Food packers and small factories need suction for tray sealers, clamping tables and lifting cups. They want an oil-lubricated rotary vane vacuum pump that stands on the floor beside the machine and runs all shift. It draws in damp air and some dust. It must blow clean air into the room, without visible oil mist, and show when its exhaust is clogging. When it stops, the suction line must hold its vacuum and take in no oil.

The user's own mechanic changes oil and filters without undoing the suction pipe. He replaces the motor with a stock three-phase one, and the pump must stand by itself meanwhile.

The maker is a small pump builder with two fitters. All tooling together may cost €40,000.

| Target | Value |
|---|---|
| Yearly volume | 400 |
| Suction rate | at least 75 m³/h |
| Lowest pressure | 1 mbar or less |
| Length x width x height, without lead | at most 800 x 480 x 360 mm |
| Mass | at most 90 kg |
| Room temperature | 12 to 40 °C |
| Oil temperature, continuous running at 40 °C | at most 105 °C |
| Air intake openings | at most 8 mm wide |
| Hand leaning on the casing | 200 N |
| Suction connection | ISO 228 G 1 1/4, female |
| Supply | 400 V, 50 Hz, three-phase, IEC 60309 plug, 16 A |
| Works cost | at most €1,900 |

## Design

**What the suction rate asks of the stage**

I start with speed. A two-pole motor would halve the stage's length for the same flow. But each vane, at half the mass and twice the speed, would press twice as hard and rub twice as fast, so the rubbing heat is four times as high. With oil limited to 105 °C I take a four-pole motor, at 1,420 rpm.

The bore is 140 mm, 130 mm long, with the rotor 12 mm off centre. When the following vane passes the inlet, a cell has a section of about 2,800 mm². Three cells a turn give 2,800 x 130 x 3 = 1.09 litres, or 93 m³/h. I count on about 90.

For power, the ideal worst case is flow times outlet pressure over e. With a clogged exhaust at 0.6 bar gauge that is 0.025 m³/s x 160,000 Pa / 2.72 = 1.5 kW. Friction and hot compression come on top, so I choose 3 kW. That is 3,000 / 149 rad/s = 20 N m at the shaft.

**Where the oil tank goes**

Clean exhaust needs a separator tank with fine filters, and the height limit decides its place. The stage is 276 mm high from its foot to the capped inlet. A flat tank underneath, holding 68 mm filters between 6 mm walls, adds 80 mm, and the feet 30: 386 mm, too high. So the tank stands beside the stage.

A belt drive with the motor alongside would shorten the pump, but stage, tank and motor side by side take 216 + 180 + 200 = 596 mm against 480. The motor therefore goes in line, behind the stage.

I could hang the rotor on the motor's shaft and save a coupling. Then every motor exchange would reset an end clearance of 0.14 mm. The rotor gets its own two needle bearings, and a jaw coupling whose spider floats 2 mm, so no thrust reaches it. A cast bracket holds an IEC 100 B14 motor. Four rubber feet stand under stage, tank and motor leg; the leg stays on the bracket when the motor comes off.

**Gaps of hundredths**

Cylinder and end plates are grey iron, the rotor ductile iron. An aluminium cylinder would be lighter, but over 130 mm and a 60 K rise it outgrows the rotor by 12 x 10⁻⁶ x 130 x 60 = 0.09 mm, more than half the end clearance again. In iron, a rotor 40 K hotter than its cylinder still has 0.08 mm of float.

The rotor is 115.88 mm across, which leaves 0.06 mm at the line between exhaust and inlet. Holding that by machining alone would ask too much of several castings. Instead the fitter sets it on a feeler strip, tightens the plates, then reams the dowel holes through plate and cylinder together.

The vanes are milled phenolic laminate, 58 x 4.9 mm. Radial slots would have to stop outside the 15 mm journal radius, which allows a vane of 43 mm. With 24 mm out, only 44% would stay inside. I offset the slots by 28 mm so that they pass the shaft: at full stroke 30 of 58 mm stays in. Centrifugal force and oil behind the vanes replace springs. A 72 mm oil room in each end plate joins the slots' floors. The slots are open at both ends, so they can be sawn and broached.

**Valves that work by themselves**

At the outlet, two spring-steel reeds with two fingers each cover four 14 mm ports. They roll onto a curved stop that limits their strain to 0.15%.

At the inlet, a light plate with an O-ring shuts when the pump stops. Plate and ring weigh 0.22 N and the spring lifts with 0.25 N. The difference over the 45 mm sealing circle is 0.03 N / 1,590 mm² = 0.2 mbar, small enough for the 1 mbar target. For damp air, a bought gas ballast valve admits a little air to a shut cell, so that vapour leaves before it condenses.

**Oil without an oil pump**

The cost limit makes me look for a pump to leave out. The tank is at or above room pressure and under vacuum the cells are below it, so oil flows by itself (with open suction, still to be tested): pickup tube, spin-on filter, cooler, then a 2 mm jet into a shut cell and a gallery to the oil rooms.

In the tank, a baffle and a knitted pad catch the coarse oil, and two filter cartridges in parallel take the mist. A bypass opens at 0.6 bar, and a gauge on the fill plug shows the pressure rising. That pressure pushes a cartridge off its 36 mm seat with 0.06 x 1,018 = 61 N; a spring holds it with 117 N. Oil drained from the filters gathers in a well and is sucked back through a ball valve and a 1 mm jet. The shelf under the inner filter lies 10 mm below the outlet's sill.

**Heat**

I estimate that the pump sheds 27 W/K, of which a bought plate-fin cooler gives 10. At an estimated 1.5 kW of heat in a 40 °C room the oil reaches 40 + 1,500 / 27 = 96 °C. Without the cooler it would be 40 + 1,500 / 17 = 128 °C, so the cooler stays. A 200 mm fan on the shaft draws air through the front and drives it through the cooler and along the cylinder's fins.

**How 400 a year are made**

A die for a tank of 338 x 180 x 260 mm would use up the tooling money, so tank, service cover, cylinder, end plates, inlet flange and bracket are sand cast, with draft and about 2.5 mm of stock on the main machined faces. The tank holds at least 3 litres of metal: 8 kg in aluminium, 21.6 kg in iron. Iron would bring 78 kg to over 91, so it is A356.

The fan gets the one injection mould, in PA6-GF30, with a 3 mm disc. The hood is 1.5 mm sheet, punched or laser cut, bent and welded. Reeds, stop and exhaust covers are laser cut, gaskets come off steel-rule dies, and the oil lines are bent steel tube. Motor, coupling, bearings, seals, filters, cooler, gauge and fittings are bought.

**Building it**

The drive plate goes on first, then rotor, vanes and fan plate. The gap is set, the dowels fitted, and the seals go in last over ramps on the bearing sleeves. Valves and inlet follow. The tank is equipped apart and bolted on over a gasket. Then come return line, fan guard, cooler, feed line, fan, coupling, bracket, leg, motor, feet and cooled line. The hood slides on from the side: two screws on the tank and a stay to the motor leg hold it, and the fan guard carries its top through a rubber trim.

**Check against the brief**

- Volume: every process suits 400 a year; the two fitters' hours per pump must still be worked out.
- Suction rate: about 90 m³/h by calculation; to be tested.
- Lowest pressure: I aim at 0.5 mbar; to be tested.
- Size: met, 711 x 426 x 326 mm of 800 x 480 x 360, over return valve, motor, terminal box, sight glass and gauge.
- Mass: met, 78 of 90 kg.
- Room at 12 to 40 °C: cold start and hot running to be tested.
- Oil temperature: 96 °C estimated. With a clogged exhaust, friction comes on top of 1.5 kW of compression, against (105 - 40) x 27 = 1,755 W allowed: to be worked out, then tested.
- Intake openings: met at the grille and at the motor's cowl, with 7 of 8 mm. At the hood's lower front corner the fan turns behind the return line's way out, and a notch open at the bottom would leave a gap of about 10 mm there. So the 6 mm tube passes through a 12 mm slot, open only toward the tank. That leaves (12 - 6) / 2 = 3 mm above and below the tube and 93 - 86 = 7 mm between tube and tank; the corners would pass a ball of 7.4 mm. The cast tank and bent tube can vary by more than the 0.6 mm left, so the tube must move closer to the tank.
- Hand load of 200 N: to be tested, once tipping is worked out for a hand on the motor's end, 311 mm beyond the leg's foot.
- Suction connection: met, G 1 1/4 in the inlet flange.
- Supply: met, a 6.6 A motor on a 16 A plug. The installation must add the starter and overload protection.
- Works cost: not costed. Sand castings, the stock motor and the missing oil pump serve it.
- Tooling: not costed; patterns, fan mould and dies need quotes against €40,000.
- Oil mist: to be tested up to the bypass's 0.6 bar, which the gauge must mark.
- Stopped pump: holding the vacuum and keeping oil out are to be tested.
- Oil and filters changed with the pipe on: met at the tank, missed at the inlet screen, whose 0.4 mm mesh also passes fine dust. A finer filter with its own lid must precede it.

I accept some weaknesses. Cylinder and plates are matched sets, so a plate can't be replaced alone. New vanes mean undoing the cooler's two oil lines and taking off hood, fan, guard with cooler, return line and one end plate. The filter shelf drains properly only on a floor within about 1 degree of level; that stays open until buyers are asked about their floors. The large sheets don't suit the tumbler, so their edges are brushed by hand.

design.py (build123d, millimetres) builds the pieces and their assembly, and ends with product, the parts list, where each made piece names the folder of its shop programs. Its other words: bodies: what moves as one, the first standing still; joins: how the copies of a body hold; joints: a tree, each at 0 in the pose drawn; after: joints that move first; holds_by: the pair that keeps a setting, or hand, or load; loose: taken away before the rest moves; flexible: thin and springy; stops: copies that meet at the end of a range; followers: pushed along until they touch; springs: their two ends; cables: drawn only; order: each copy with the way it comes from, and how far; show: about six seconds of the product at work; along: threaded on before the wire is fixed; limbs: a latch, tab or flap that bends as part of its piece; yearly: how many are made in a year; spec: the ratings, loads, sizes and flows of such a product; harnesses: wires and cables with their ends, holds and runs, cut to length; fills: oil, gas, sand, potting or vacuum in a vessel, not drawn; tolerances: datums, sizes and fits that matter, by piece. Part 1 of 3:

FILE: design.py
"""Oil-lubricated rotary vane vacuum pump: 3 kW, 1420 rpm, about 90 m3/h, 0.5 mbar."""
from collections import namedtuple
from math import cos, radians, sin, sqrt, tan

from build123d import *


# Layout. Pieces on the shaft line are drawn with z along it, x toward the tank and y up.
AXIS_Z, STAGE_X, MOTOR_X = 135, 156, 362
TANK_X, TANK_Y, FOOT_H, FOOT_D, FOOT_STUD = -4, 183, 30, 40, 23  # four feet, so that it also stands without its motor
STOCK, DRAFT, GASKET_T = 2.5, 1, 1
CLEAR = {5: 5.5, 6: 6.6, 8: 9}  # holes for screws

# Pump stage
BORE, STAGE_L, ECCENTRIC, SEAL_LINE, SEAL_GAP = 140, 130, 12, 15, 0.06  # the gap is set on a feeler strip; then the plates are tightened and pinned
ROTOR_D, ROTOR_L = BORE - 2 * (ECCENTRIC + SEAL_GAP), STAGE_L - 0.14  # 40 K hotter than the cylinder, the rotor keeps 0.08 of end float
SLOT_W, SLOT_OFFSET, SLOT_FLOOR, SLOT_EASE, SLOT_ANGLES = 5, 28, -11, 0.6, (60, 180, 300)  # over half of a vane stays in its slot
VANE_H, VANE_T, VANE_TIP, VANE_L = 58, 4.9, 2, STAGE_L - 0.3  # hot, a vane grows 0.13 more than the iron
OIL_ROOM_D, OIL_ROOM_H = 72, 3  # in each end plate: floods and joins the slots' floors, which never open to a cell
JOURNAL_D, SHOULDER, DRIVE_D, DRIVE_END, FAN_SEAT_D, FAN_PLAY, FAN_END, CENTRE_D = 30.03, 98, 28, 128, 24, 0.02, 130, 5
KEY_W, KEY_H, KEY_L, KEY_SUNK, KEY_AT, HUB_KEYWAY = 8, 7, 25, 4, 113, 3.3
SLEEVE_BORE, SLEEVE_D, SLEEVE_L, SLEEVE_EDGE, BEARING_D, BEARING_W, SEAL_D, SEAL_W = 30, 35, 32, 0.5, 42, 16, 52, 7
SLEEVE_NOSE, SLEEVE_RAMP, LEAD_IN = 32, 4, 1.2  # lead-ins for the seal, DIN 3760
SEAL_Z = OIL_ROOM_H + BEARING_W
SEAL_GROOVE = (55, 2.15, SEAL_Z + SEAL_W)  # DIN 472 52 x 2: diameter, width, from
BEARING_SEAT, PIN_SEAT, SLEEVE_TRACK = BEARING_D - 0.04, 5.99, SLEEVE_D - 0.04  # a sleeve grows 0.025 when it is pressed on
JET_Y, GALLERY_Y, OIL_JET_D, RETURN_JET_D, BALLAST_JET_D = -66, -31, 2, 1, 2
BARREL_R, FIN_T, FINS = 82, 7, {115: range(135, 226, 15), 95: (270, 285, 300)}  # reach: angles
LUG_CIRCLE, LUG_R, BOLT_ANGLES, DOWEL_ANGLES, JACK_ANGLES = 85, 10, (75, 195, 315), (135, 255), (165, 345)
CORD, GROOVE_W, GROOVE_H, STAGE_RING, INLET_RING = 3, 4, 2.3, 146, 68
SIDE_FACE, SIDE_T, SIDE_H, NUT_SEAT_R, NUT_SEAT_FROM, NUT_SEAT_L = 89, 12, 156, 8, 54, 24
VALVE_FLOOR, VALVE_POCKET, POCKET_Y, PORT_Y, REED_Y = 70, (92, 56, 9), 2, -12, 17
REED_T, STOP_W, REED_HEEL, REED_ROOT, FINGER_W, FINGER_D, FINGER_L, STOP_T, STOP_R, REED_LIFT = 0.3, 80, 5, -14, 12, 18, 38, 2, 100, 11
PLATE_T, BOLT_SEAT, BOSS_H, HUB_D, HUB_H, RIB_W, OIL_FACE, OIL_Z = 16, 14, 23, 70, 31, 24, -92, 11
FOOT_Y = -46

# Inlet
INLET_Y, TOWER_TOP, INLET_W, INLET_PITCH = 3, 127, 84, 66
INLET_LUG, INLET_T, INLET_H, NECK_D, SCALLOP_R = 13, 24, 43, 59, 10
NECK_GROOVE = (56, 30, 33)  # diameter, from, to
CAP_D, CAP_H, CAP_T = 63, 11, 1.5
INLET_THREAD, INLET_LEAD, THREAD_FROM = 41.91, 2.309, 22  # ISO 228 G 1 1/4
THROAT_D, SCREEN_Z, SCREEN_BORE, SCREEN_T, CLIP_GROOVE, RELIEF = 34, 10, 38, 0.5, (40, 10.5, 12.1), (42.5, 17, 22)
CHAMBER_D, CHAMBER_FLOOR, CHECK_LIFT, CHECK_D, CHECK_BOSS, CHECK_STEP, CHECK_STEM, CHECK_T = 62, 84, 10, 52, 42, 2.4, 7, 4
CHECK_ROOT, CHECK_LIP = CHECK_BOSS + 0.6, CHECK_BOSS + 1.8  # a dovetail keeps the stretched O-ring
CHECK_H, GUIDE_D = TOWER_TOP - CHAMBER_FLOOR - CHECK_LIFT, 4

# Tank: its origin is on the front face, at mid width, level with the foot's seat
TANK_L, TANK_W, TANK_H, TANK_R = 338, 180, 260, 6
RECESS_AT, RECESS_R = (9, 122), 112  # hollow for the fan, in the product's y and z
FILTER_Y, FILTER_Z, COVER_W, COVER_PITCH, COVER_T, COVER_GAP = 45, 215, 88, 72, 2, 1.7
WALL, FRAME_T, FLOOR_Z, SILL_H, WELL_Y, WELL_Z, BULKHEAD_X, BULKHEAD_T = 6, 20, 5, 10, 22, 80, 274, 12
WINDOW, HATCH, HATCH_Z, SERVICE_OUTLINE = (72, 72, 20), (140, 214, 10), 129, (176, 250, 9)
SILL_Z = FILTER_Z - WINDOW[1] / 2
SHELF_Z = SILL_Z - SILL_H  # the windows' sill keeps the oil on the shelf out of the exhaust
PAD_X, PAD_Y, PAD_Z = STAGE_X - TANK_X, SIDE_FACE + GASKET_T - TANK_Y, AXIS_Z - FOOT_H
FILTER_D, FILTER_L, FILTER_SEAT, FILTER_CUP, FILTER_KNOB, FILTER_RING_AT, BYPASS_D = 68, 250, 36, 12, 21, 13, 12
SEAT_L, SEAT_MOUTH, SEAT_CONE, RAIL_AT, RAIL_L, RAIL_H = 18, 40, 8, (26, -27.5), 220, 24  # two rails lead each filter to a 14 degree cone
HOOD_STOP_X, HOOD_STOP_Y = 3, 107  # a ledge in the hollow keeps the hood's front off the fan
DEMISTER_AT, DEMISTER, DEMISTER_SUNK, BAFFLE_T, BAFFLE_EAR = (-26, 106), (80, 76, 25), 3, 1.5, 22
SERVICE_T, SPIN_ON_AT, SPIN_ON_D, SPIN_ON_PAD, FEED_FACE = 11, (-33, 49), 76, 32, -94
FILL_AT, FILL_TILT, PLUG_D, PLUG_HEAD, PLUG_L = (45, 239, 27.5), 25, 32, 14, 15
PLUG_FLATS, PLUG_COLLAR, PLUG_RELIEF = 30, 3, (21.6, -3, 0)
GAUGE_FLOOR, GAUGE_RELIEF, GAUGE_WAY, GAUGE_WASHER_T, GAUGE_THREAD_L = 2, (13.5, 3), 5.5, 1.5, 11  # EN 837 socket for G 1/4 B
PORT_SUNK, SIGHT_SEAT, DRAIN_SEAT = 1.5, 34, 22  # sight glass and drain
PLATE_AT, NAMEPLATE, PIN_X, PIN_PITCH = (314, 29), (46, 100, 0.8), 8, 80

# Drive
BRACKET_L = MOTOR_X - STAGE_X - STAGE_L / 2 - BOSS_H
BRACKET_D, BRACKET_BORE, BRACKET_FLANGE, FLANGE_T, FLANGE_ROOT = 78, 64, 124, 12, 88
MOTOR_FLANGE, MOTOR_CIRCLE, MOTOR_SPIGOT, SPIGOT_SEAT = 160, 130, 110, 4  # IEC 100 B14
BRACKET_FLANGES = (BRACKET_FLANGE, FLANGE_T / 2), (MOTOR_FLANGE, BRACKET_L - FLANGE_T / 2)
HUB_SEAT = (HUB_D + 0.04, HUB_H - BOSS_H + 1)
BRACKET_SLOT, BRACKET_SLOT_ENDS = 10, (25, 73)  # too narrow for a finger: shows the coupling's gap, reaches its set screws, and drains
LEG_T, LEG_W, LEG_KNEE, LEG_TOE, LEG_HOLE, LEG_AT = 5, 50, -87, 45, 25, [(-22, -66), (22, -66)]
COUPLING_D, COUPLING_HUB, COUPLING_GAP, SPIDER_FLOAT = 55, 30, 18, 2  # the spider floats, so no thrust reaches the rotor
FAN_D, FAN_HUB_L, FAN_BACK, FAN_T, FAN_BLADES, BLADE_H = 200, FAN_END - SHOULDER + 0.3, 9, 3, 16, 33  # the washer nips the hub
FAN_ROOT_R, FAN_RIB_R = FAN_T / 2, 2  # inside corners: on the disc, and up the hub and ribs

COOLER_AT, COOLER, COOLER_CORE, COOLER_ROW, COOLER_HEADER, UNION_STOP = (-33, 118), (190, 52, 32), (150, 48), 10.5, 85, 11
FEED_D, FEED_X, COOLED_X, PICKUP_SEAT, PICKUP_SUNK, PICKUP_L, PICKUP_DROP = 8, 302, 280, 7.92, 12, 41, 18

# Motor and lead. The pump has no fuse or starter: its supply needs a motor-protection switch set to 6.6 A.
MOTOR_D, MOTOR_L, COWL_L, BOX_AT, BOX_W, BOX_FLOOR, BOX_TOP, LID_T, GLAND_AT = 200, 324, 90, 206, 80, 98, 137, 6, 116
CABLE_D, MAINS_AT, MAINS_TURN = 10, (410, -295, 33), 8

# Hood
HOOD_L, HOOD_SIDE, HOOD_EDGE, HOOD_LOW, HOOD_T, HOOD_R, HOOD_LIP = 335, -135, 91, 23, 1.5, 4.5, 7.5
HOOD_TOP = FOOT_H + TANK_H
CUTOUT_W, CUTOUT_Y, HOOD_SCREW_Y, HOOD_SCREW_X, DIMPLE_D, DIMPLE_H = 96, -46, 76, (STAGE_X - 71, STAGE_X + 71), 16, 1.5
LOUVRE_X, LOUVRE_L, LOUVRE_W, LOUVRE_H, LOUVRE_Z = 168, 236, 10, 5, [198 + 16 * i for i in range(5)]
INTAKE_D, GRILLE_W, VENT_D = 156, 172, 7
RETURN_D, TUBE_WALL, TUBE_BEND, BANJO_H, TUBE_STOP, RETURN_Y = 6, 1, 2, 12, 14, 83  # tubes bend at 2 diameters
BALL_D, BALL_Z, BALL_LIFT = 4, -19.6, 3  # non-return valve of the return line
GUARD_X, GUARD_SIDE, GUARD_LOW, GUARD_TOP = STAGE_X - STAGE_L / 2 - BOSS_H, HOOD_SIDE + 4, HOOD_LOW + 1 - AXIS_Z, HOOD_TOP - HOOD_T - 2 - AXIS_Z
GUARD_FLOOR, GUARD_SLOT, GUARD_NOTCH, TRIM_L = GUARD_X - HOOD_STOP_X, (20, 8), (RETURN_Y - 7, OIL_FACE, -14), 215
ARROW_Z = 260  # the way of rotation is cut in the hood's back
STAY_AT, STAY_L, WELD_NUT_HOLE = (-58, -73), MOTOR_X - FLANGE_T - LEG_T - HOOD_L, 8  # from the hood's back to the motor leg

UP, DOWN = (Align.CENTER, Align.CENTER, Align.MIN), (Align.CENTER, Align.CENTER, Align.MAX)
X, Y, Z = Vector(1, 0, 0), Vector(0, 1, 0), Vector(0, 0, 1)
BOTH = (-1, 1)


def polar(radius, angle, about=(0, 0)):
    return about[0] + radius * cos(radians(angle)), about[1] + radius * sin(radians(angle))


def square(pitch):
    return [(i * pitch / 2, j * pitch / 2) for i in BOTH for j in BOTH]


def staggered(pitch, rise):
    return [((i + j % 2 / 2) * pitch, j * rise) for j in range(-10, 11) for i in range(-10, 11)]


BORE_AT = polar(-ECCENTRIC, SEAL_LINE)
SLOT_LIP = (sqrt((ROTOR_D / 2) ** 2 - (SLOT_OFFSET + SLOT_W / 2) ** 2) - SLOT_EASE, -SLOT_OFFSET - SLOT_W / 2)
BOLTS_AT = [polar(LUG_CIRCLE, a, BORE_AT) for a in BOLT_ANGLES]
DOWELS_AT = [polar(LUG_CIRCLE, a, BORE_AT) for a in DOWEL_ANGLES]
JACKS_AT = [polar(LUG_CIRCLE, a, BORE_AT) for a in JACK_ANGLES]
BRACKET_AT = [polar(52, a) for a in range(45, 360, 90)]
MOTOR_AT = [polar(MOTOR_CIRCLE / 2, a) for a in range(45, 360, 90)]
STUDS_AT = [(i * 52, j * 64) for i in BOTH for j in BOTH]
SERVICE_AT = [(i * 79, HATCH_Z + j) for i in (-1, 0, 1) for j in (-116, -39, 39, 116) if i or abs(j) > HATCH[1] / 2]
BAFFLE_AT = [(0, j * 51) for j in BOTH]
REEDS_AT, FINGERS_AT = (-20, 20), (-10, 10)
PORTS_AT, BALLAST_AT, SUMP_AT = [r + f for r in REEDS_AT for f in FINGERS_AT], polar(68, 238), polar(22, -55, SPIN_ON_AT)
COOLER_SCREWS_AT = [(COOLER_AT[0] + i * COOLER_HEADER, COOLER_AT[1] + j * 18) for i in BOTH for j in BOTH]
GRILLE_VENTS = [p for p in staggered(9, 7.8) if Vector(p).length < 70]
COVER_VENTS = [(u, v) for u, v in staggered(9.5, 8.2) if abs(u) < 34 and abs(v) < 34 and abs(u) + abs(v) < 55]
GUARD_VENTS = [(u, v) for u, v in staggered(23, 11) if 80 < Vector(u, v).length < 122 and u < 75 and -100 < v < 80 and u - v < 150 and (Vector(u, v) - Vector(BALLAST_AT)).length > 24]
GUARD_HOLES = [(CLEAR[5], COOLER_SCREWS_AT), (CLEAR[8], BRACKET_AT), (20, [BALLAST_AT]), (HUB_D + 2, [(0, 0)])]

# Holes: their mouths, the way out of the face, drill, depth; then thread, pitch and its depth
Holes = namedtuple("Holes", "at out drill depth thread pitch tapped", defaults=(0, 0, 0))
END_TAPS = {s: Holes([(*p, s * STAGE_L / 2) for p in BOLTS_AT], Z * s, 6.8, 22, 8, 1.25, 17) for s in BOTH}
END_DOWELS = {s: Holes([(*p, s * STAGE_L / 2) for p in DOWELS_AT], Z * s, 5.8, 12, PIN_SEAT, 0, 12) for s in BOTH}
TOWER_TAPS = Holes([(INLET_Y + u, TOWER_TOP, v) for u, v in square(INLET_PITCH)], Y, 5, 18, 6, 1, 14)
INLET_PORTS = Holes([(INLET_Y + u, CHAMBER_FLOOR, v) for u, v in square(28)], Y, 20, 32)
GUIDE_HOLE = Holes([(INLET_Y, CHAMBER_FLOOR, 0)], Y, 3.8, 12, GUIDE_D - 0.01, 0, 10)
EXHAUST_PORTS = Holes([(VALVE_FLOOR, PORT_Y, z) for z in PORTS_AT], X, 14, 16)
REED_TAPS = Holes([(VALVE_FLOOR, REED_Y, z) for z in PORTS_AT], X, 4.2, 11.5, 5, 0.8, 9)
STUD_HOLES = Holes([(SIDE_FACE, v, u) for u, v in STUDS_AT], X, 9, SIDE_T + 1)
STAGE_FOOT = Holes([(FOOT_Y, FOOT_H - AXIS_Z, -42)], -Y, 6.8, 29, 8, 1.25, 25)
PLATE_BOLTS = {s: Holes([(*p, s * BOLT_SEAT) for p in BOLTS_AT], Z * s, 9, BOLT_SEAT + 1) for s in BOTH}
PLATE_DOWELS = {s: Holes([(*p, s * BOLT_SEAT) for p in DOWELS_AT], Z * s, 5.8, BOLT_SEAT + 1, PIN_SEAT, 0, BOLT_SEAT + 0.5) for s in BOTH}
JACK_TAPS = {s: Holes([(*p, s * BOLT_SEAT) for p in JACKS_AT], Z * s, 5, BOLT_SEAT + 4, 6, 1, BOLT_SEAT + 2.5) for s in BOTH}  # two M6 screws lift a plate off its dowels
OILWAY = {s: Holes([(0, OIL_FACE, s * OIL_Z)], -Y, 9, end - OIL_FACE, 10, 1, 12) for s, end in ((-1, JET_Y + 4), (1, GALLERY_Y + 4))}
OIL_JETS = {s: Holes([(0, JET_Y, 0)], Z * -s, d, 7.2) for s, d in ((-1, RETURN_JET_D), (1, OIL_JET_D))}  # return and feed, into a cell that has left the inlet
GALLERY = Holes([(0, GALLERY_Y, OIL_ROOM_H)], -Z, 3, 5)  # feeds the oil rooms, and through them vanes and bearings
BALLAST_TAP = Holes([(*BALLAST_AT, -BOSS_H)], -Z, 9, 16, 10, 1, 12)
BALLAST_JET = Holes([(*BALLAST_AT, 0)], Z, BALLAST_JET_D, 7.2)
BOSS_TAPS = {s: Holes([(*p, s * BOSS_H) for p in BRACKET_AT], Z * s, 6.8, 17, 8, 1.25, 14.5) for s in BOTH}  # fan guard, motor bracket
BRACKET_HOLES = Holes([(*p, 0) for p in BRACKET_AT], -Z, 9, FLANGE_T + 1)
MOTOR_HOLES = Holes([(*p, BRACKET_L) for p in MOTOR_AT], Z, 9, FLANGE_T + 1)
LEG_TAPS = Holes([(*p, BRACKET_L) for p in LEG_AT], Z, 6.8, FLANGE_T + 5, 8, 1.25, FLANGE_T + 3)
EARTH_TAP = Holes([(0, 1 - BRACKET_FLANGE / 2, FLANGE_T / 2)], -Y, 4.2, 13, 5, 0.8, 10)
COOLER_TAPS = Holes([(*p, 0) for p in COOLER_SCREWS_AT], -Z, 4.2, 10, 5, 0.8, 9)
COOLER_PORTS = Holes([(COOLER_AT[0] - COOLER_HEADER, COOLER_AT[1] - j * 13, COOLER[2]) for j in BOTH], Z, 9, 11, 10, 1, 9)  # in, out
INLET_HOLES = Holes([(*p, INLET_LUG) for p in square(INLET_PITCH)], Z, 6.6, INLET_LUG + 0.5)
CHECK_GUIDE = Holes([(0, 0, -CHECK_H)], -Z, GUIDE_D + 0.2, 27)
FAN_TAP = Holes([(0, 0, -FAN_END)], -Z, 8.5, 26, 10, 1.5, 20)
COVER_TAPS = Holes([(0, s * FILTER_Y + u, FILTER_Z + v) for s in BOTH for u, v in square(COVER_PITCH)], -X, 5, 17, 6, 1, 14)
RETURN_PORT = Holes([(0, 40, WELL_Z + 6)], -X, 9, FRAME_T + 2, 10, 1, 12)
SERVICE_TAPS = Holes([(TANK_L, *p) for p in SERVICE_AT], X, 5, 15, 6, 1, 12)
BAFFLE_TAPS = Holes([(BULKHEAD_X + BULKHEAD_T, DEMISTER_AT[0] + u, DEMISTER_AT[1] + v) for u, v in BAFFLE_AT], X, 6.8, 18, 8, 1.25, 15)
STUD_TAPS = Holes([(PAD_X + u, PAD_Y, PAD_Z + v) for u, v in STUDS_AT], -Y, 6.8, 22, 8, 1.25, 18)
HOOD_TAPS = Holes([(x - TANK_X, HOOD_SCREW_Y - TANK_Y, TANK_H - HOOD_T - sunk) for x, sunk in zip(HOOD_SCREW_X, (DIMPLE_H, 0))], Z, 5, 24, 6, 1, 14)
HOOD_LUGS = [*HOOD_TAPS.at, (34, HOOD_SCREW_Y - TANK_Y, TANK_H - HOOD_T)]  # the hood only rests on the third
SIGHT_PORT = Holes([(230, TANK_W / 2 - PORT_SUNK, 42)], Y, 24.5, 21, 26.44, 1.814, 17)  # G 3/4
DRAIN_PORT = Holes([(180, TANK_W / 2 - PORT_SUNK, 14)], Y, 14.5, 20, 16, 1.5, 16)
TANK_FEET = Holes([(x, 60, 0) for x in (40, 298)], -Z, 6.8, 29, 8, 1.25, 25)
PIN_HOLES = Holes([(PLATE_AT[0] + PIN_X, PLATE_AT[1] + s * PIN_PITCH / 2, TANK_H) for s in BOTH], Z, 2, 6)
SERVICE_HOLES = Holes([(*p, SERVICE_T - 2) for p in SERVICE_AT], Z, 6.6, SERVICE_T - 1.5)
NIPPLE_TAP = Holes([(*SPIN_ON_AT, SPIN_ON_PAD)], Z, 17.5, 23, 19.05, 1.588, 12)  # 3/4-16 UNF
SUMP_HOLE = Holes([(*SUMP_AT, 0)], -Z, 7.7, SPIN_ON_PAD + 0.2, PICKUP_SEAT, 0, PICKUP_SUNK + 1)
FEED_PORT = Holes([(FEED_FACE, SPIN_ON_AT[1], OIL_Z)], -X, 9, 59, 10, 1, 12)
FILL_PORT = Holes([FILL_AT], Vector(0, *polar(1, FILL_TILT)), 22.5, 30, 24, 1.5, 16)
FILL_WAY = Holes([(FILL_AT[0], 208, 0)], -Z, 20, 18)
GAUGE_TAP = Holes([(0, 0, PLUG_HEAD)], Z, 11.8, PLUG_HEAD - GAUGE_FLOOR, 13.16, 1.337, 9.9)  # G 1/4


def seats(holes, lift=0):
    return [Plane(Vector(p) + holes.out * lift, z_dir=holes.out).location for p in holes.at]


def drill(*sets):
    for holes in sets:
        with Locations(*seats(holes)):
            Cylinder(holes.drill / 2, holes.depth, align=DOWN, mode=Mode.SUBTRACT)
            if holes.thread:  # with no pitch it is reamed
                Cylinder(holes.thread / 2, holes.tapped, align=DOWN, mode=Mode.SUBTRACT)


def spot_face(holes, d, height=5):
    with Locations(*seats(holes)):
        Cylinder(d / 2, height, align=UP, mode=Mode.SUBTRACT)


def face_off(out, at):
    split(bisect_by=Plane(out * at, z_dir=out), keep=Keep.BOTTOM)


def turned(*corners):
    """A body of revolution from (diameter, z) corners."""
    with BuildPart() as body:
        with BuildSketch(Plane.XZ):
            Polygon(*[(d / 2, z) for d, z in corners], align=None)
        revolve(axis=Axis.Z)
    return body.part


def ring(bore, d, h, z=0):
    return turned((bore, z), (d, z), (d, z + h), (bore, z + h))


def lead_in(d, z, side):
    """A 30 degree chamfer at the mouth of a bore."""
    return turned((0, z), (d + 2 * LEAD_IN * tan(radians(30)), z), (d, z - side * LEAD_IN), (0, z - side * LEAD_IN))


def hexagon(flats, h, z=0):
    with BuildPart() as prism:
        with BuildSketch(Plane.XY.offset(z)):
            RegularPolygon(flats / 2, 6, major_radius=False)
        extrude(amount=h)
    return prism.part


# ---- Pump stage

def cylinder_casting():
    with BuildPart() as casting:
        with BuildSketch() as section:
            with Locations(BORE_AT):
                Circle(BARREL_R)
                for reach, angles in FINS.items():
                    with Locations(*[Rot(Z=a) for a in angles]):
                        Rectangle(reach, FIN_T, align=(Align.MIN, Align.CENTER))
            with Locations(*BOLTS_AT, *DOWELS_AT):
                Circle(LUG_R)
            with Locations((SIDE_FACE + STOCK + 1, 0)):
                Rectangle(SIDE_T + 2 * STOCK + 1, SIDE_H, align=(Align.MAX, Align.CENTER))  # tank flange
                Rectangle(50, 80, align=(Align.MAX, Align.CENTER))  # exhaust neck
            with Locations((FOOT_Y, FOOT_H - AXIS_Z - STOCK - 1)):
                Rectangle(30, 50, align=(Align.CENTER, Align.MIN))  # foot
            fillet(section.vertices(), 3)
        extrude(amount=STAGE_L / 2 + STOCK, taper=DRAFT)
        with BuildSketch():
            with Locations((INLET_Y, TOWER_TOP + STOCK + 1)):
                RectangleRounded(INLET_W + 1, 85, 3, align=(Align.CENTER, Align.MAX))
        extrude(amount=INLET_W / 2, taper=DRAFT)  # inlet tower
        mirror(about=Plane.XY)
    return casting.part


def make_cylinder():
    with BuildPart() as cylinder:
        add(cylinder_casting())
        for out, at in (Z, STAGE_L / 2), (-Z, STAGE_L / 2), (X, SIDE_FACE), (Y, TOWER_TOP), (-Y, AXIS_Z - FOOT_H):
            face_off(out, at)
        with Locations(BORE_AT):
            Cylinder(BORE / 2, STAGE_L, mode=Mode.SUBTRACT)
            for z in -STAGE_L / 2, STAGE_L / 2 - GROOVE_H:
                add(ring(STAGE_RING, STAGE_RING + 2 * GROOVE_W, GROOVE_H, z), mode=Mode.SUBTRACT)
        with Locations(Plane((INLET_Y, TOWER_TOP, 0), z_dir=-Y)):
            Cylinder(CHAMBER_D / 2, TOWER_TOP - CHAMBER_FLOOR, align=UP, mode=Mode.SUBTRACT)
            add(ring(INLET_RING, INLET_RING + 2 * GROOVE_W, GROOVE_H), mode=Mode.SUBTRACT)
        with BuildSketch(Plane((VALVE_FLOOR, POCKET_Y, 0), x_dir=Z, z_dir=X)):
            RectangleRounded(*VALVE_POCKET)
        extrude(amount=SIDE_FACE - VALVE_FLOOR, mode=Mode.SUBTRACT)
        with BuildSketch(*[Plane.XY.offset(z) for z in (-STAGE_L / 2, STAGE_L / 2 - NUT_SEAT_L)]):
            with Locations(*[(SIDE_FACE - SIDE_T - NUT_SEAT_R, s * (NUT_SEAT_FROM + 20)) for s in BOTH]):
                SlotCenterToCenter(40, 2 * NUT_SEAT_R, rotation=90)
        extrude(amount=NUT_SEAT_L, mode=Mode.SUBTRACT)
        drill(*END_TAPS.values(), *END_DOWELS.values(), TOWER_TAPS, INLET_PORTS, GUIDE_HOLE)
        drill(EXHAUST_PORTS, REED_TAPS, STUD_HOLES, STAGE_FOOT, EARTH_TAP)
    return cylinder.part


def plate_casting(side):
    """side is -1 at the fan and 1 at the motor; the running face lies on z = 0."""
    parting = Plane.XY.offset(-STOCK)
    with BuildPart() as casting:
        with BuildSketch(parting) as outline:
            with Locations(BORE_AT):
                Circle(BARREL_R)
            with Locations(*BOLTS_AT, *DOWELS_AT, *JACKS_AT):
                Circle(LUG_R + 1)
            fillet(outline.vertices(), 6)
        extrude(amount=PLATE_T + STOCK, taper=2 * DRAFT)
        with BuildSketch(parting):
            Circle(BRACKET_FLANGE / 2 + 2)
            with Locations((0, OIL_FACE - STOCK - 2)):
                Rectangle(RIB_W, 70, align=(Align.CENTER, Align.MIN))  # carries the oilway
            if side < 0:
                SlotCenterPoint(Vector(BALLAST_AT) / 2, BALLAST_AT, 20)
        extrude(amount=BOSS_H + 2 * STOCK, taper=2 * DRAFT)
        with BuildSketch(parting):
            Circle(HUB_D / 2 + STOCK + 1)
        extrude(amount=HUB_H + 2 * STOCK, taper=2 * DRAFT)
        fillet(casting.edges(Select.NEW), 2)
    return casting.part if side > 0 else mirror(casting.part, Plane.XY)


def end_plate(side):
    with BuildPart() as plate:
        add(plate_casting(side))
        face_off(Z * -side, 0)
        face_off(Z * side, HUB_H)
        add(ring(HUB_D, 3 * BARREL_R, side * HUB_H, side * BOSS_H), mode=Mode.SUBTRACT)
        Cylinder(BEARING_SEAT / 2, 2 * HUB_H, mode=Mode.SUBTRACT)
        for d, h, z in (OIL_ROOM_D, OIL_ROOM_H, 0), (SEAL_D, HUB_H, SEAL_Z), SEAL_GROOVE:
            add(ring(0, d, side * h, side * z), mode=Mode.SUBTRACT)
        for d, z in (BEARING_SEAT, SEAL_Z), (SEAL_D, HUB_H):
            add(lead_in(d, side * z, side), mode=Mode.SUBTRACT)
        with Locations((0, OIL_FACE - 5, 0)):
            Box(RIB_W + 2, 10, 2 * HUB_H, mode=Mode.SUBTRACT)
        for holes in PLATE_BOLTS, PLATE_DOWELS, JACK_TAPS:
            spot_face(holes[side], 18)
        drill(PLATE_BOLTS[side], PLATE_DOWELS[side], JACK_TAPS[side], BOSS_TAPS[side], OILWAY[side], OIL_JETS[side])
        drill(*([GALLERY] if side > 0 else [BALLAST_TAP, BALLAST_JET]))
    return plate.part


def make_fan_end_plate():
    return end_plate(-1)


def make_drive_end_plate():
    return end_plate(1)


def make_rotor():
    with BuildPart() as rotor:
        Cylinder((FAN_SEAT_D - FAN_PLAY) / 2, FAN_END, align=DOWN)
        Cylinder(DRIVE_D / 2, DRIVE_END, align=UP)
        Cylinder(JOURNAL_D / 2, 2 * SHOULDER)
        chamfer(rotor.edges().group_by(Axis.Z)[0] + rotor.edges().group_by(Axis.Z)[-1], 1)
        with BuildSketch():
            Circle(ROTOR_D / 2)
            with Locations(*[Rot(Z=a) for a in SLOT_ANGLES]):
                with Locations((SLOT_FLOOR, -SLOT_OFFSET)):
                    Rectangle(ROTOR_D, SLOT_W, align=(Align.MIN, Align.CENTER), mode=Mode.SUBTRACT)
                with Locations(SLOT_LIP):
                    Rectangle(3, 3, rotation=-45, align=Align.MIN, mode=Mode.SUBTRACT)  # chamfers the lip that the vane leans on
        extrude(amount=ROTOR_L / 2, both=True)
        for d, z in (DRIVE_D, KEY_AT), (FAN_SEAT_D, -KEY_AT):
            add(key_seat(d, z) * make_key(), mode=Mode.SUBTRACT)
        drill(FAN_TAP)
        add(turned((0, DRIVE_END), (CENTRE_D, DRIVE_END), (0, DRIVE_END - CENTRE_D * cos(radians(30)))), mode=Mode.SUBTRACT)  # for grinding
    return rotor.part


def key_seat(d, z):
    return Plane((0, d / 2 - KEY_SUNK, z), x_dir=Z, z_dir=Y).location


def make_vane():
    """The tip lies at x = 0."""
    with BuildPart() as vane:
        Box(VANE_H, VANE_T, VANE_L, align=(Align.MAX, Align.CENTER, Align.CENTER))
        fillet(vane.edges().filter_by(Axis.Z).group_by(Axis.X)[-1], VANE_TIP)
    return vane.part


def vane_reach(angle):
    """How far along its slot a vane's tip stands when it runs on the bore."""
    along, across = polar(-ECCENTRIC, SEAL_LINE - angle)
    return along + sqrt((BORE / 2 - VANE_TIP) ** 2 - (SLOT_OFFSET + VANE_T / 2 - VANE_TIP + across) ** 2) + VANE_TIP - 0.02


def make_sleeve():
    mouth, edge = SLEEVE_BORE + 2 * SLEEVE_EDGE, SLEEVE_EDGE
    return turned((mouth, 0), (SLEEVE_TRACK - 2 * edge, 0), (SLEEVE_TRACK, edge), (SLEEVE_TRACK, SLEEVE_L - SLEEVE_RAMP), (SLEEVE_NOSE, SLEEVE_L),
                  (mouth, SLEEVE_L), (SLEEVE_BORE, SLEEVE_L - edge), (SLEEVE_BORE, edge))


def make_reed():
    """The fingers' round roots lie under the flat of the stop, where they don't bend."""
    with BuildPart() as reed:
        with BuildSketch() as comb:
            Rectangle(FINGERS_AT[1] - FINGERS_AT[0] + FINGER_W, REED_HEEL, align=(Align.CENTER, Align.MIN))
            with Locations(*[(x, PORT_Y - REED_Y) for x in FINGERS_AT]):
                Rectangle(FINGER_W, REED_Y - PORT_Y, align=(Align.CENTER, Align.MIN))
                Circle(FINGER_D / 2)
            fillet(comb.vertices().filter_by_position(Axis.Y, PORT_Y - REED_Y + 1, REED_HEEL), 3.5)
            with Locations(*[(x, 0) for x in FINGERS_AT]):
                Circle(CLEAR[5] / 2, mode=Mode.SUBTRACT)
        extrude(amount=REED_T)
    return reed.part


def strip(points, thickness, radius, width):
    """Bent sheet from the (y, z) corners of its middle line."""
    with BuildPart() as sheet:
        with BuildLine(Plane.YZ) as path:
            FilletPolyline(*points, radius=radius + thickness / 2)
        with BuildSketch(Plane(path.line @ 0, x_dir=X, z_dir=path.line % 0)):
            Rectangle(width, thickness)
        sweep()
    return sheet.part


def make_reed_stop():
    knee = (REED_ROOT, STOP_T / 2)
    with BuildPart() as stop:
        add(strip([(REED_HEEL, STOP_T / 2), knee, polar(FINGER_L + knee[0], 180 - REED_LIFT, knee)], STOP_T, STOP_R, STOP_W))
        with Locations(*[(x, 0) for x in PORTS_AT]):
            Hole(CLEAR[5] / 2)
    return stop.part


def gasket(outline, opening, holes, hole_d, thickness=GASKET_T, opening_at=(0, 0)):
    with BuildPart() as sheet:
        with BuildSketch():
            RectangleRounded(*outline)
            with Locations(opening_at):
                RectangleRounded(*opening, mode=Mode.SUBTRACT)
            with Locations(*holes):
                Circle(hole_d / 2, mode=Mode.SUBTRACT)
        extrude(amount=thickness)
    return sheet.part


def make_stage_gasket():
    return gasket((STAGE_L, SIDE_H - 4, 6), VALVE_POCKET, STUDS_AT, 9, opening_at=(0, POCKET_Y))


# ---- Inlet

def inlet_casting():
    with BuildPart() as casting:
        with BuildSketch(Plane.XY.offset(-STOCK)) as outline:
            Rectangle(INLET_W + 1, INLET_W + 1)
            with Locations(*square(INLET_PITCH + 2 * SCALLOP_R)):
                RectangleRounded(4 * SCALLOP_R, 4 * SCALLOP_R, SCALLOP_R, mode=Mode.SUBTRACT)
            fillet([v for v in outline.vertices() if max(abs(v.X), abs(v.Y)) > INLET_W / 2], 5)
        extrude(amount=INLET_T + STOCK, taper=2 * DRAFT)
        fillet(casting.edges().group_by(Axis.Z)[-1], 2)
        with BuildSketch(Plane.XY.offset(-STOCK)):
            RectangleRounded(INLET_W + 1, INLET_W + 1, 9)
        extrude(amount=INLET_LUG + 2 + STOCK, taper=2 * DRAFT)  # screw lugs
        with BuildSketch(Plane.XY.offset(INLET_T)):
            Circle(NECK_D / 2 + STOCK)
        extrude(amount=INLET_H + STOCK - INLET_T, taper=2 * DRAFT)
    return casting.part


def make_inlet_flange():
    with BuildPart() as flange:
        add(inlet_casting())
        face_off(-Z, 0)
        face_off(Z, INLET_H)
        for d, low, high in (NECK_D, INLET_T + 1, INLET_H), NECK_GROOVE:
            add(ring(d, INLET_W, high - low, low), mode=Mode.SUBTRACT)
        for d, low, high in (THROAT_D, 0, INLET_H), (SCREEN_BORE, SCREEN_Z, INLET_H), CLIP_GROOVE, RELIEF, (INLET_THREAD, THREAD_FROM, INLET_H):
            add(ring(0, d, high - low, low), mode=Mode.SUBTRACT)
        spot_face(INLET_HOLES, 14)
        drill(INLET_HOLES)
    return flange.part


def make_check_plate():
    """Its boss stops on the inlet flange at z = 0. Back pressure squeezes the O-ring; the spring only brings it to touch."""
    with BuildPart() as plate:
        add(turned((0, 0), (CHECK_LIP, 0), (CHECK_ROOT, -CHECK_STEP), (CHECK_D, -CHECK_STEP), (CHECK_D, -CHECK_T), (CHECK_STEM, -CHECK_T), (CHECK_STEM, -CHECK_H), (0, -CHECK_H)))
        drill(CHECK_GUIDE)
    return plate.part


# ---- Oil separator

def tank_casting():
    """The outside, parted at mid width; top, front and back carry stock."""
    extra = STOCK + 1
    with BuildPart() as casting:
        with BuildSketch(Plane.XZ):
            with Locations((TANK_L / 2, TANK_H / 2)):
                Rectangle(TANK_L + 2 * extra, TANK_H + 2 * extra)
        extrude(amount=TANK_W / 2, taper=DRAFT)
        fillet([e for e in casting.edges() if e.center().Y < -1], TANK_R)
        mirror(about=Plane.XZ)
        with Locations(Plane((0, RECESS_AT[0] - TANK_Y, RECESS_AT[1] - FOOT_H), z_dir=X)):
            add(fan_room(0), mode=Mode.SUBTRACT)
        with BuildSketch(Plane.XZ.offset(TANK_Y - HOOD_STOP_Y - 18)):
            with Locations((HOOD_STOP_X - TANK_X, RECESS_AT[1] - FOOT_H)):
                RectangleRounded(7, 60, 2, align=(Align.MIN, Align.CENTER))
        extrude(amount=18, taper=DRAFT)  # ledge behind the hood's front
        with BuildSketch(Plane.XZ.offset(TANK_W / 2)):
            with Locations((PAD_X, PAD_Z)):
                RectangleRounded(STAGE_L + 4, SIDE_H, 8)
        extrude(amount=STOCK - PAD_Y - TANK_W / 2, taper=10)  # pad for the cylinder
        with BuildSketch(Plane.XZ.offset(TANK_W / 2 - WALL)):
            with Locations(*[(x, TANK_H - 9) for x, _, _ in HOOD_LUGS]):
                RectangleRounded(24, 20, 3)
        extrude(amount=34, taper=DRAFT)  # lugs for the hood
    return casting.part


def fan_room(grown):
    d = 2 * (RECESS_R + grown)
    return turned((0, -10), (d, -10), (d, 56 + grown), (d - 80, 80 + grown), (0, 80 + grown))


def tank_core(beyond=0):
    """The inside: sump, filter chamber with its oil well, and the room behind the bulkhead."""
    half, top, back = TANK_W / 2 - WALL, TANK_H - WALL, BULKHEAD_X + BULKHEAD_T
    sump = [(-half, FLOOR_Z), (half, FLOOR_Z), (half, WELL_Z - WALL), (WELL_Y - WALL, WELL_Z - WALL), (WELL_Y - WALL, SHELF_Z - WALL), (-half, SHELF_Z - WALL)]
    chamber = [(-half, SHELF_Z), (WELL_Y, SHELF_Z), (WELL_Y, WELL_Z), (half, WELL_Z), (half, top), (-half, top)]
    alcove = [(WELL_Y, WELL_Z + 15), (half, WELL_Z + 15), (half, SILL_Z - 7), (WELL_Y, SILL_Z - 7)]  # thins the front wall
    rear = [(-half, FLOOR_Z), (half, FLOOR_Z), (half, top), (-half, top)]
    ways = [(TANK_L - FRAME_T, FRAME_T + beyond, [(0, HATCH_Z)], HATCH),
            (-beyond, FRAME_T + beyond, [(s * FILTER_Y, FILTER_Z) for s in BOTH], WINDOW),
            (BULKHEAD_X, BULKHEAD_T, [DEMISTER_AT], (64, 60, 8)),
            (back - DEMISTER_SUNK, DEMISTER_SUNK, [DEMISTER_AT], (*DEMISTER[:2], 4)),
            (BULKHEAD_X - 3, BULKHEAD_T + 6, [(DEMISTER_AT[0], FLOOR_Z + 11)], (80, 22, 5))]  # under the oil
    with BuildPart() as core:
        for outline, start, end in (sump, WALL, BULKHEAD_X), (chamber, FRAME_T, BULKHEAD_X), (alcove, WALL, FRAME_T + 6), (rear, back, TANK_L - FRAME_T):
            with BuildPart() as room:
                with BuildSketch(Plane.YZ.offset(start)) as section:
                    Polygon(*outline, align=None)
                    fillet(section.vertices(), 5)
                extrude(amount=end - start)
                fillet(room.faces().filter_by(Axis.X).edges(), 2.5)
        for start, length, places, size in ways:
            with BuildSketch(Plane.YZ.offset(start)):
                with Locations(*places):
                    RectangleRounded(*size)
            extrude(amount=length)
        with BuildSketch(Plane.XZ.offset(half)):
            with Locations((PAD_X, PAD_Z + POCKET_Y)):
                RectangleRounded(*VALVE_POCKET)
        extrude(amount=beyond - PAD_Y - half)
        with Locations(*[Plane((BULKHEAD_X, s * FILTER_Y, FILTER_Z), z_dir=X) for s in BOTH]):
            Cylinder(FILTER_SEAT / 2 + WALL, SEAT_L, align=UP, mode=Mode.SUBTRACT)  # bosses for the filters' seats
            Cylinder(FILTER_SEAT / 2 - STOCK, SEAT_L, align=UP)
        with BuildSketch(Plane.YZ.offset(FRAME_T)):
            rails = [i * FILTER_Y + j * RAIL_AT[0] for i in BOTH for j in BOTH]
            with Locations(*[Pos(y, FILTER_Z + RAIL_AT[1]) * Rot(Z=90 * (y > WELL_Y)) for y in rails]):  # over the well, a rail stands on the side wall
                Circle(WALL / 2)
                Rectangle(WALL, RAIL_H, align=(Align.CENTER, Align.MAX))
        extrude(amount=RAIL_L, mode=Mode.SUBTRACT)  # oil drains past their far ends
        with Locations(Plane((0, RECESS_AT[0] - TANK_Y, RECESS_AT[1] - FOOT_H), z_dir=X)):
            add(fan_room(WALL), mode=Mode.SUBTRACT)
        for holes, depth in (STUD_TAPS, 28), (TANK_FEET, 35), (SIGHT_PORT, 13), (DRAIN_PORT, 13):
            with Locations(*seats(holes)):
                Cylinder(holes.thread / 2 + 6, depth, align=DOWN, mode=Mode.SUBTRACT)  # bosses
    return core.part


def make_tank():
    with BuildPart() as tank:
        add(tank_casting())
        for out, at in (-X, 0), (X, TANK_L), (Z, TANK_H):
            face_off(out, at)
        with Locations((PAD_X, PAD_Y - STOCK, PAD_Z)):
            Box(STAGE_L + 6, 2 * STOCK, SIDE_H + 2, mode=Mode.SUBTRACT)
        add(tank_core(), mode=Mode.SUBTRACT)
        with Locations(*[Plane((BULKHEAD_X, s * FILTER_Y, FILTER_Z), z_dir=X) for s in BOTH]):
            Cylinder(FILTER_SEAT / 2, SEAT_L, align=UP, mode=Mode.SUBTRACT)
            Cone(SEAT_MOUTH / 2, FILTER_SEAT / 2, SEAT_CONE, align=UP, mode=Mode.SUBTRACT)
        with Locations(*HOOD_LUGS):
            Box(30, 32, 6, align=UP, mode=Mode.SUBTRACT)
        for holes, d in (TANK_FEET, FOOT_D + 2), (SIGHT_PORT, SIGHT_SEAT), (DRAIN_PORT, DRAIN_SEAT):
            spot_face(holes, d)
        drill(COVER_TAPS, RETURN_PORT, SERVICE_TAPS, BAFFLE_TAPS, STUD_TAPS, HOOD_TAPS, SIGHT_PORT, DRAIN_PORT, TANK_FEET, PIN_HOLES)
    return tank.part


def service_casting():
    parting, mouth = Plane.XY.offset(-STOCK), Plane(FILL_AT, x_dir=X, z_dir=FILL_PORT.out)
    with BuildPart() as casting:
        with BuildSketch(parting):
            with Locations((FILL_AT[0], 204)):
                RectangleRounded(42, 96, 5)
        extrude(amount=48, taper=2 * DRAFT)  # filler neck
        split(bisect_by=mouth.offset(1.5), keep=Keep.BOTTOM)
        split(bisect_by=Plane(mouth.origin - mouth.y_dir * 18, z_dir=-mouth.y_dir), keep=Keep.BOTTOM)
        with BuildSketch(parting):
            with Locations((0, HATCH_Z)):
                RectangleRounded(*SERVICE_OUTLINE)
        extrude(amount=SERVICE_T + STOCK, taper=2 * DRAFT)
        with BuildSketch(parting):
            with Locations(SPIN_ON_AT):
                Circle(SPIN_ON_D / 2 + 2)
        extrude(amount=SPIN_ON_PAD + 2 * STOCK, taper=2 * DRAFT)
        with BuildSketch(parting):
            with Locations((FEED_FACE - STOCK - 1, SPIN_ON_AT[1])):
                RectangleRounded(30, RIB_W, 3, align=(Align.MIN, Align.CENTER))
        extrude(amount=BOSS_H + STOCK, taper=2 * DRAFT)
        fillet([e for e in casting.edges().filter_by_position(Axis.Z, SERVICE_T - 0.01, SERVICE_T + 0.01) if e.is_interior], 2)
    return casting.part


def make_service_cover():
    with BuildPart() as cover:
        add(service_casting())
        face_off(-Z, 0)
        spot_face(NIPPLE_TAP, SPIN_ON_D + 6)
        face_off(-X, -FEED_FACE)
        spot_face(FILL_PORT, PLUG_D + 1)
        spot_face(SERVICE_HOLES, 14)
        drill(SERVICE_HOLES, NIPPLE_TAP, SUMP_HOLE, FEED_PORT, FILL_PORT, FILL_WAY)
    return cover.part


def make_service_gasket():
    return gasket(SERVICE_OUTLINE, HATCH, [(u, v - HATCH_Z) for u, v in SERVICE_AT], 6.6)


def make_exhaust_gasket():
    return gasket((COVER_W, COVER_W, 4), WINDOW, square(COVER_PITCH), 6.6, thickness=2)


def make_exhaust_cover():
    with BuildPart() as cover:
        with BuildSketch():
            RectangleRounded(COVER_W, COVER_W, 4)
            with Locations(*square(COVER_PITCH)):
                Circle(CLEAR[6] / 2, mode=Mode.SUBTRACT)
            with Locations(*COVER_VENTS):
                Circle(VENT_D / 2, mode=Mode.SUBTRACT)
        extrude(amount=COVER_T)
    return cover.part


def make_baffle():
    leg, low, high = (DEMISTER[1] + BAFFLE_T) / 2, BAFFLE_T / 2, DEMISTER[2] - DEMISTER_SUNK + BAFFLE_T / 2
    with BuildPart() as baffle:
        add(strip([(-leg - BAFFLE_EAR, low), (-leg, low), (-leg, high), (leg, high), (leg, low), (leg + BAFFLE_EAR, low)], BAFFLE_T, BAFFLE_T, DEMISTER[0]))
        with Locations(*BAFFLE_AT):
            Hole(CLEAR[8] / 2)
    return baffle.part


def make_fill_plug():
    d = FILL_PORT.thread
    with BuildPart() as plug:
        add(turned((0, -PLUG_L), (d - 2, -PLUG_L), (d, 1 - PLUG_L), (d, 0), (PLUG_D, 0), (PLUG_D, PLUG_HEAD - 2), (PLUG_D - 4, PLUG_HEAD), (0, PLUG_HEAD)))
        add(ring(PLUG_RELIEF[0], PLUG_D, PLUG_RELIEF[1]), mode=Mode.SUBTRACT)
        with BuildSketch(Plane.XY.offset(PLUG_COLLAR)):
            Circle(PLUG_D)
            RegularPolygon(PLUG_FLATS / 2, 6, major_radius=False, mode=Mode.SUBTRACT)
        extrude(amount=PLUG_HEAD, mode=Mode.SUBTRACT)  # spanner flats
        drill(GAUGE_TAP)
        add(ring(0, *GAUGE_RELIEF, GAUGE_FLOOR), mode=Mode.SUBTRACT)
        Hole(GAUGE_WAY / 2)
    return plug.part


def make_nameplate():
    with BuildPart() as plate:
        with BuildSketch():
            RectangleRounded(*NAMEPLATE[:2], 1)
            with Locations(*[(PIN_X, s * PIN_PITCH / 2) for s in BOTH]):
                Circle(1.1, mode=Mode.SUBTRACT)
        extrude(amount=NAMEPLATE[2])
    return plate.part


# ---- Drive

def bracket_casting():
    """Parted along its axis."""
    root = FLANGE_T + STOCK
    with BuildPart() as casting:
        Cylinder(FLANGE_ROOT / 2 + 2, BRACKET_L, align=UP)
        add(ring(BRACKET_D, BRACKET_FLANGE, BRACKET_L - 2 * root, root), mode=Mode.SUBTRACT)
        fillet(casting.edges().filter_by(GeomType.CIRCLE).group_by(SortBy.RADIUS)[0], 5)
        for d, z in BRACKET_FLANGES:
            with BuildPart():
                with BuildSketch(Plane.YZ):
                    with Locations(*[Pos(0, z) * Rot(Z=90 * s) for s in BOTH]):
                        Trapezoid(FLANGE_T + 2 * STOCK + 2, d, 90 - DRAFT, align=(Align.CENTER, Align.MIN))
                extrude(amount=d, both=True)
                Cylinder(d / 2 + STOCK, 3 * BRACKET_L, mode=Mode.INTERSECT)
    return casting.part


def make_motor_bracket():
    with BuildPart() as bracket:
        add(bracket_casting())
        far = BRACKET_L - FLANGE_T
        add(turned((HUB_SEAT[0], 0), (BRACKET_FLANGE, 0), (BRACKET_FLANGE, FLANGE_T), (FLANGE_ROOT, FLANGE_T), (FLANGE_ROOT, far), (MOTOR_FLANGE, far),
                   (MOTOR_FLANGE, BRACKET_L), (MOTOR_SPIGOT, BRACKET_L), (MOTOR_SPIGOT, BRACKET_L - SPIGOT_SEAT), (BRACKET_BORE, BRACKET_L - SPIGOT_SEAT),
                   (BRACKET_BORE, HUB_SEAT[1]), HUB_SEAT), mode=Mode.INTERSECT)
        with BuildSketch(Plane.XZ):
            SlotCenterPoint((0, sum(BRACKET_SLOT_ENDS) / 2), (0, BRACKET_SLOT_ENDS[1]), BRACKET_SLOT)
        extrude(amount=BRACKET_D, both=True, mode=Mode.SUBTRACT)
        spot_face(EARTH_TAP, 18)
        drill(BRACKET_HOLES, MOTOR_HOLES, LEG_TAPS, EARTH_TAP)
    return bracket.part


def leg_web():
    with BuildSketch() as web:
        Polygon((FOOT_Y - LEG_W / 2, LEG_KNEE), (FOOT_Y + LEG_W / 2, LEG_KNEE), (-12, -78), (34, -78), (34, -55), (FOOT_Y - LEG_W / 2, -55), align=None)
        fillet([v for v in web.vertices() if v.Y > LEG_KNEE + 1], 6)
        with Locations(*LEG_AT, STAY_AT):
            Circle(CLEAR[8] / 2, mode=Mode.SUBTRACT)
    return web.sketch


def make_motor_leg():
    """Screwed to the bracket, clear of the motor's screws; its back lies on z = 0."""
    sole = FOOT_H - AXIS_Z + LEG_T / 2
    with BuildPart() as leg:
        extrude(leg_web(), amount=-LEG_T)
        with Locations((FOOT_Y, 0, 0)):
            add(strip([(LEG_KNEE, -LEG_T / 2), (sole, -LEG_T / 2), (sole, LEG_TOE)], LEG_T, LEG_T, LEG_W))
        drill(Holes([(FOOT_Y, sole - LEG_T / 2, LEG_HOLE)], -Y, CLEAR[8], LEG_T))
    return leg.part


def fan_moulding():
    """Radial fan; its hub bears on the shaft's shoulder at z = 0."""
    deck = Plane.XY.offset(FAN_BACK + FAN_T)
    with BuildPart() as fan:
        for y, d in (0, FAN_SEAT_D + 8), (FAN_SEAT_D / 2 - 1, 18):  # the hub, and a bulge round its keyway
            with Locations((0, y)):
                add(turned((0, 0), (d - 0.4, 0), (d, FAN_BACK), (d - 0.8, FAN_HUB_L), (0, FAN_HUB_L)))
        fillet(fan.edges(Select.NEW), FAN_RIB_R)
        with BuildSketch(deck):
            with PolarLocations(FAN_D / 2 - 29, FAN_BLADES):
                Rectangle(54, FAN_T)
        extrude(amount=BLADE_H, taper=DRAFT)
        with BuildSketch(deck):
            with PolarLocations(31, 4):
                Rectangle(34, FAN_T)
        extrude(amount=12, taper=DRAFT)  # ribs, which run flush into four of the blades
        fillet([e for e in fan.edges(Select.NEW) if e.center().Z > deck.origin.Z + 1], FAN_RIB_R)
        with BuildSketch(Plane.XY.offset(FAN_BACK)):
            Circle(FAN_D / 2)
        extrude(amount=FAN_T, taper=DRAFT)
        fillet([e for side in fan.faces().sort_by(SortBy.AREA)[-2:] for root in side.inner_wires() for e in root.edges()], FAN_ROOT_R)
    return fan.part


def fan_bore():
    with BuildSketch() as bore:
        Circle(FAN_SEAT_D / 2)
        Rectangle(KEY_W + 0.1, FAN_SEAT_D / 2 + HUB_KEYWAY, align=(Align.CENTER, Align.MIN))
    return bore.sketch


def make_fan():
    with BuildPart() as fan:
        add(fan_moulding())
        extrude(fan_bore(), amount=FAN_HUB_L, mode=Mode.SUBTRACT)
    return fan.part


# ---- Hood and oil lines

def louvre(sunk):
    """Outside of one louvre, or with sunk its inside; the cut edge lies along x."""
    with BuildPart() as form:
        with BuildSketch(Plane.YZ):
            Polygon((0, -sunk), (LOUVRE_W, -sunk), (0, LOUVRE_H - sunk), align=None)
        extrude(amount=LOUVRE_L / 2, both=True)
        with BuildSketch(Plane.XZ):
            with Locations((0, -sunk)):
                Trapezoid(LOUVRE_L, LOUVRE_H, 45, align=(Align.CENTER, Align.MIN))
        extrude(amount=-LOUVRE_W, mode=Mode.INTERSECT)
    return form.part

def make_hood():
    side, top = HOOD_SIDE + HOOD_T / 2, HOOD_TOP - HOOD_T / 2
    with BuildPart() as hood:
        with Locations((HOOD_L / 2, 0, 0)):
            add(strip([(side, HOOD_LOW), (side, top), (HOOD_EDGE, top)], HOOD_T, HOOD_R - HOOD_T, HOOD_L - HOOD_R))
        with Locations((0, HOOD_SIDE + HOOD_R + 150, HOOD_TOP), (0, HOOD_SIDE, HOOD_TOP - HOOD_R - 150)):
            with Locations((0, 0, 0), (HOOD_L, 0, 0)):
                Box(2 * HOOD_LIP, 300, 300, mode=Mode.SUBTRACT)  # room for the ends' lips; tongues shut the corners
        with Locations((STAGE_X, CUTOUT_Y, HOOD_TOP)):
            Box(CUTOUT_W, 200, 10, align=(Align.CENTER, Align.MIN, Align.CENTER), mode=Mode.SUBTRACT)
        with Locations(*[Plane((LOUVRE_X, HOOD_SIDE, z), x_dir=X, z_dir=-Y) for z in LOUVRE_Z]):
            add(louvre(0))
            add(louvre(HOOD_T), mode=Mode.SUBTRACT)
        for z, mode in (HOOD_TOP - HOOD_T, Mode.ADD), (HOOD_TOP, Mode.SUBTRACT):
            with Locations((HOOD_SCREW_X[0], HOOD_SCREW_Y, z)):
                Cone(DIMPLE_D / 2, DIMPLE_D / 2 + DIMPLE_H, DIMPLE_H, align=DOWN, mode=mode)
        drill(Holes([(x, HOOD_SCREW_Y, HOOD_TOP) for x in HOOD_SCREW_X], Z, CLEAR[6], 5))
    return hood.part


def hood_face(front):
    """The flat of an end of the hood in y and z, as far as its two bends."""
    with BuildSketch() as face:
        if front:
            with Locations(RECESS_AT):
                Circle(RECESS_R - 4)  # follows the tank's hollow
                Rectangle(2 * RECESS_R, 150, mode=Mode.INTERSECT)
        with Locations((HOOD_SIDE + HOOD_R, HOOD_LOW)):
            Rectangle(HOOD_EDGE - HOOD_SIDE - HOOD_R, HOOD_TOP - HOOD_R - HOOD_LOW, align=Align.MIN)
        if front:
            with Locations((RETURN_Y + 10, FAN_JET.Z)):
                RectangleRounded(30, 12, 5, mode=Mode.SUBTRACT)  # slot for the return line, open toward the tank: no gap over 8 before the fan
            with Locations((0, AXIS_Z)):
                Circle(INTAKE_D / 2, mode=Mode.SUBTRACT)
        else:
            with Locations((-BRACKET_D / 2 - 6, AXIS_Z + BRACKET_D / 2 + 6)):
                RectangleRounded(300, 300, BRACKET_D / 2 + 6, align=(Align.MIN, Align.MAX), mode=Mode.SUBTRACT)
            with Locations((STAY_AT[0], AXIS_Z + STAY_AT[1])):
                Circle(WELD_NUT_HOLE / 2, mode=Mode.SUBTRACT)
            with Locations((0, ARROW_Z)):
                Polygon((-25, 0), (-11, -6), (-11, -2.5), (25, -2.5), (25, 2.5), (-11, 2.5), (-11, 6), align=None, mode=Mode.SUBTRACT)
    return face.sketch


def hood_end(front):
    y, z, mid = HOOD_SIDE + HOOD_R, HOOD_TOP - HOOD_R, HOOD_T / 2
    lip = [(-5, mid), (HOOD_R - mid, mid), (HOOD_R - mid, HOOD_LIP)]
    with BuildPart() as end:
        extrude(Plane.YZ * hood_face(front), amount=HOOD_T)
        with Locations(Plane((0, (y + HOOD_EDGE) / 2, z), x_dir=Y, z_dir=X)):
            add(strip(lip, HOOD_T, HOOD_R - HOOD_T, HOOD_EDGE - y))
        with Locations(Plane((0, y, (z + HOOD_LOW) / 2), x_dir=Z, z_dir=X)):
            add(strip(lip, HOOD_T, HOOD_R - HOOD_T, z - HOOD_LOW))
        if not front:
            mirror(about=Plane.YZ, mode=Mode.REPLACE)
    return end.part


def make_hood_front():
    return hood_end(True)


def make_hood_back():
    return hood_end(False)


def make_grille():
    with BuildPart() as grille:
        with BuildSketch():
            Rectangle(GRILLE_W, GRILLE_W)
            with Locations(*GRILLE_VENTS):
                Circle(VENT_D / 2, mode=Mode.SUBTRACT)
        extrude(amount=HOOD_T)
    return grille.part
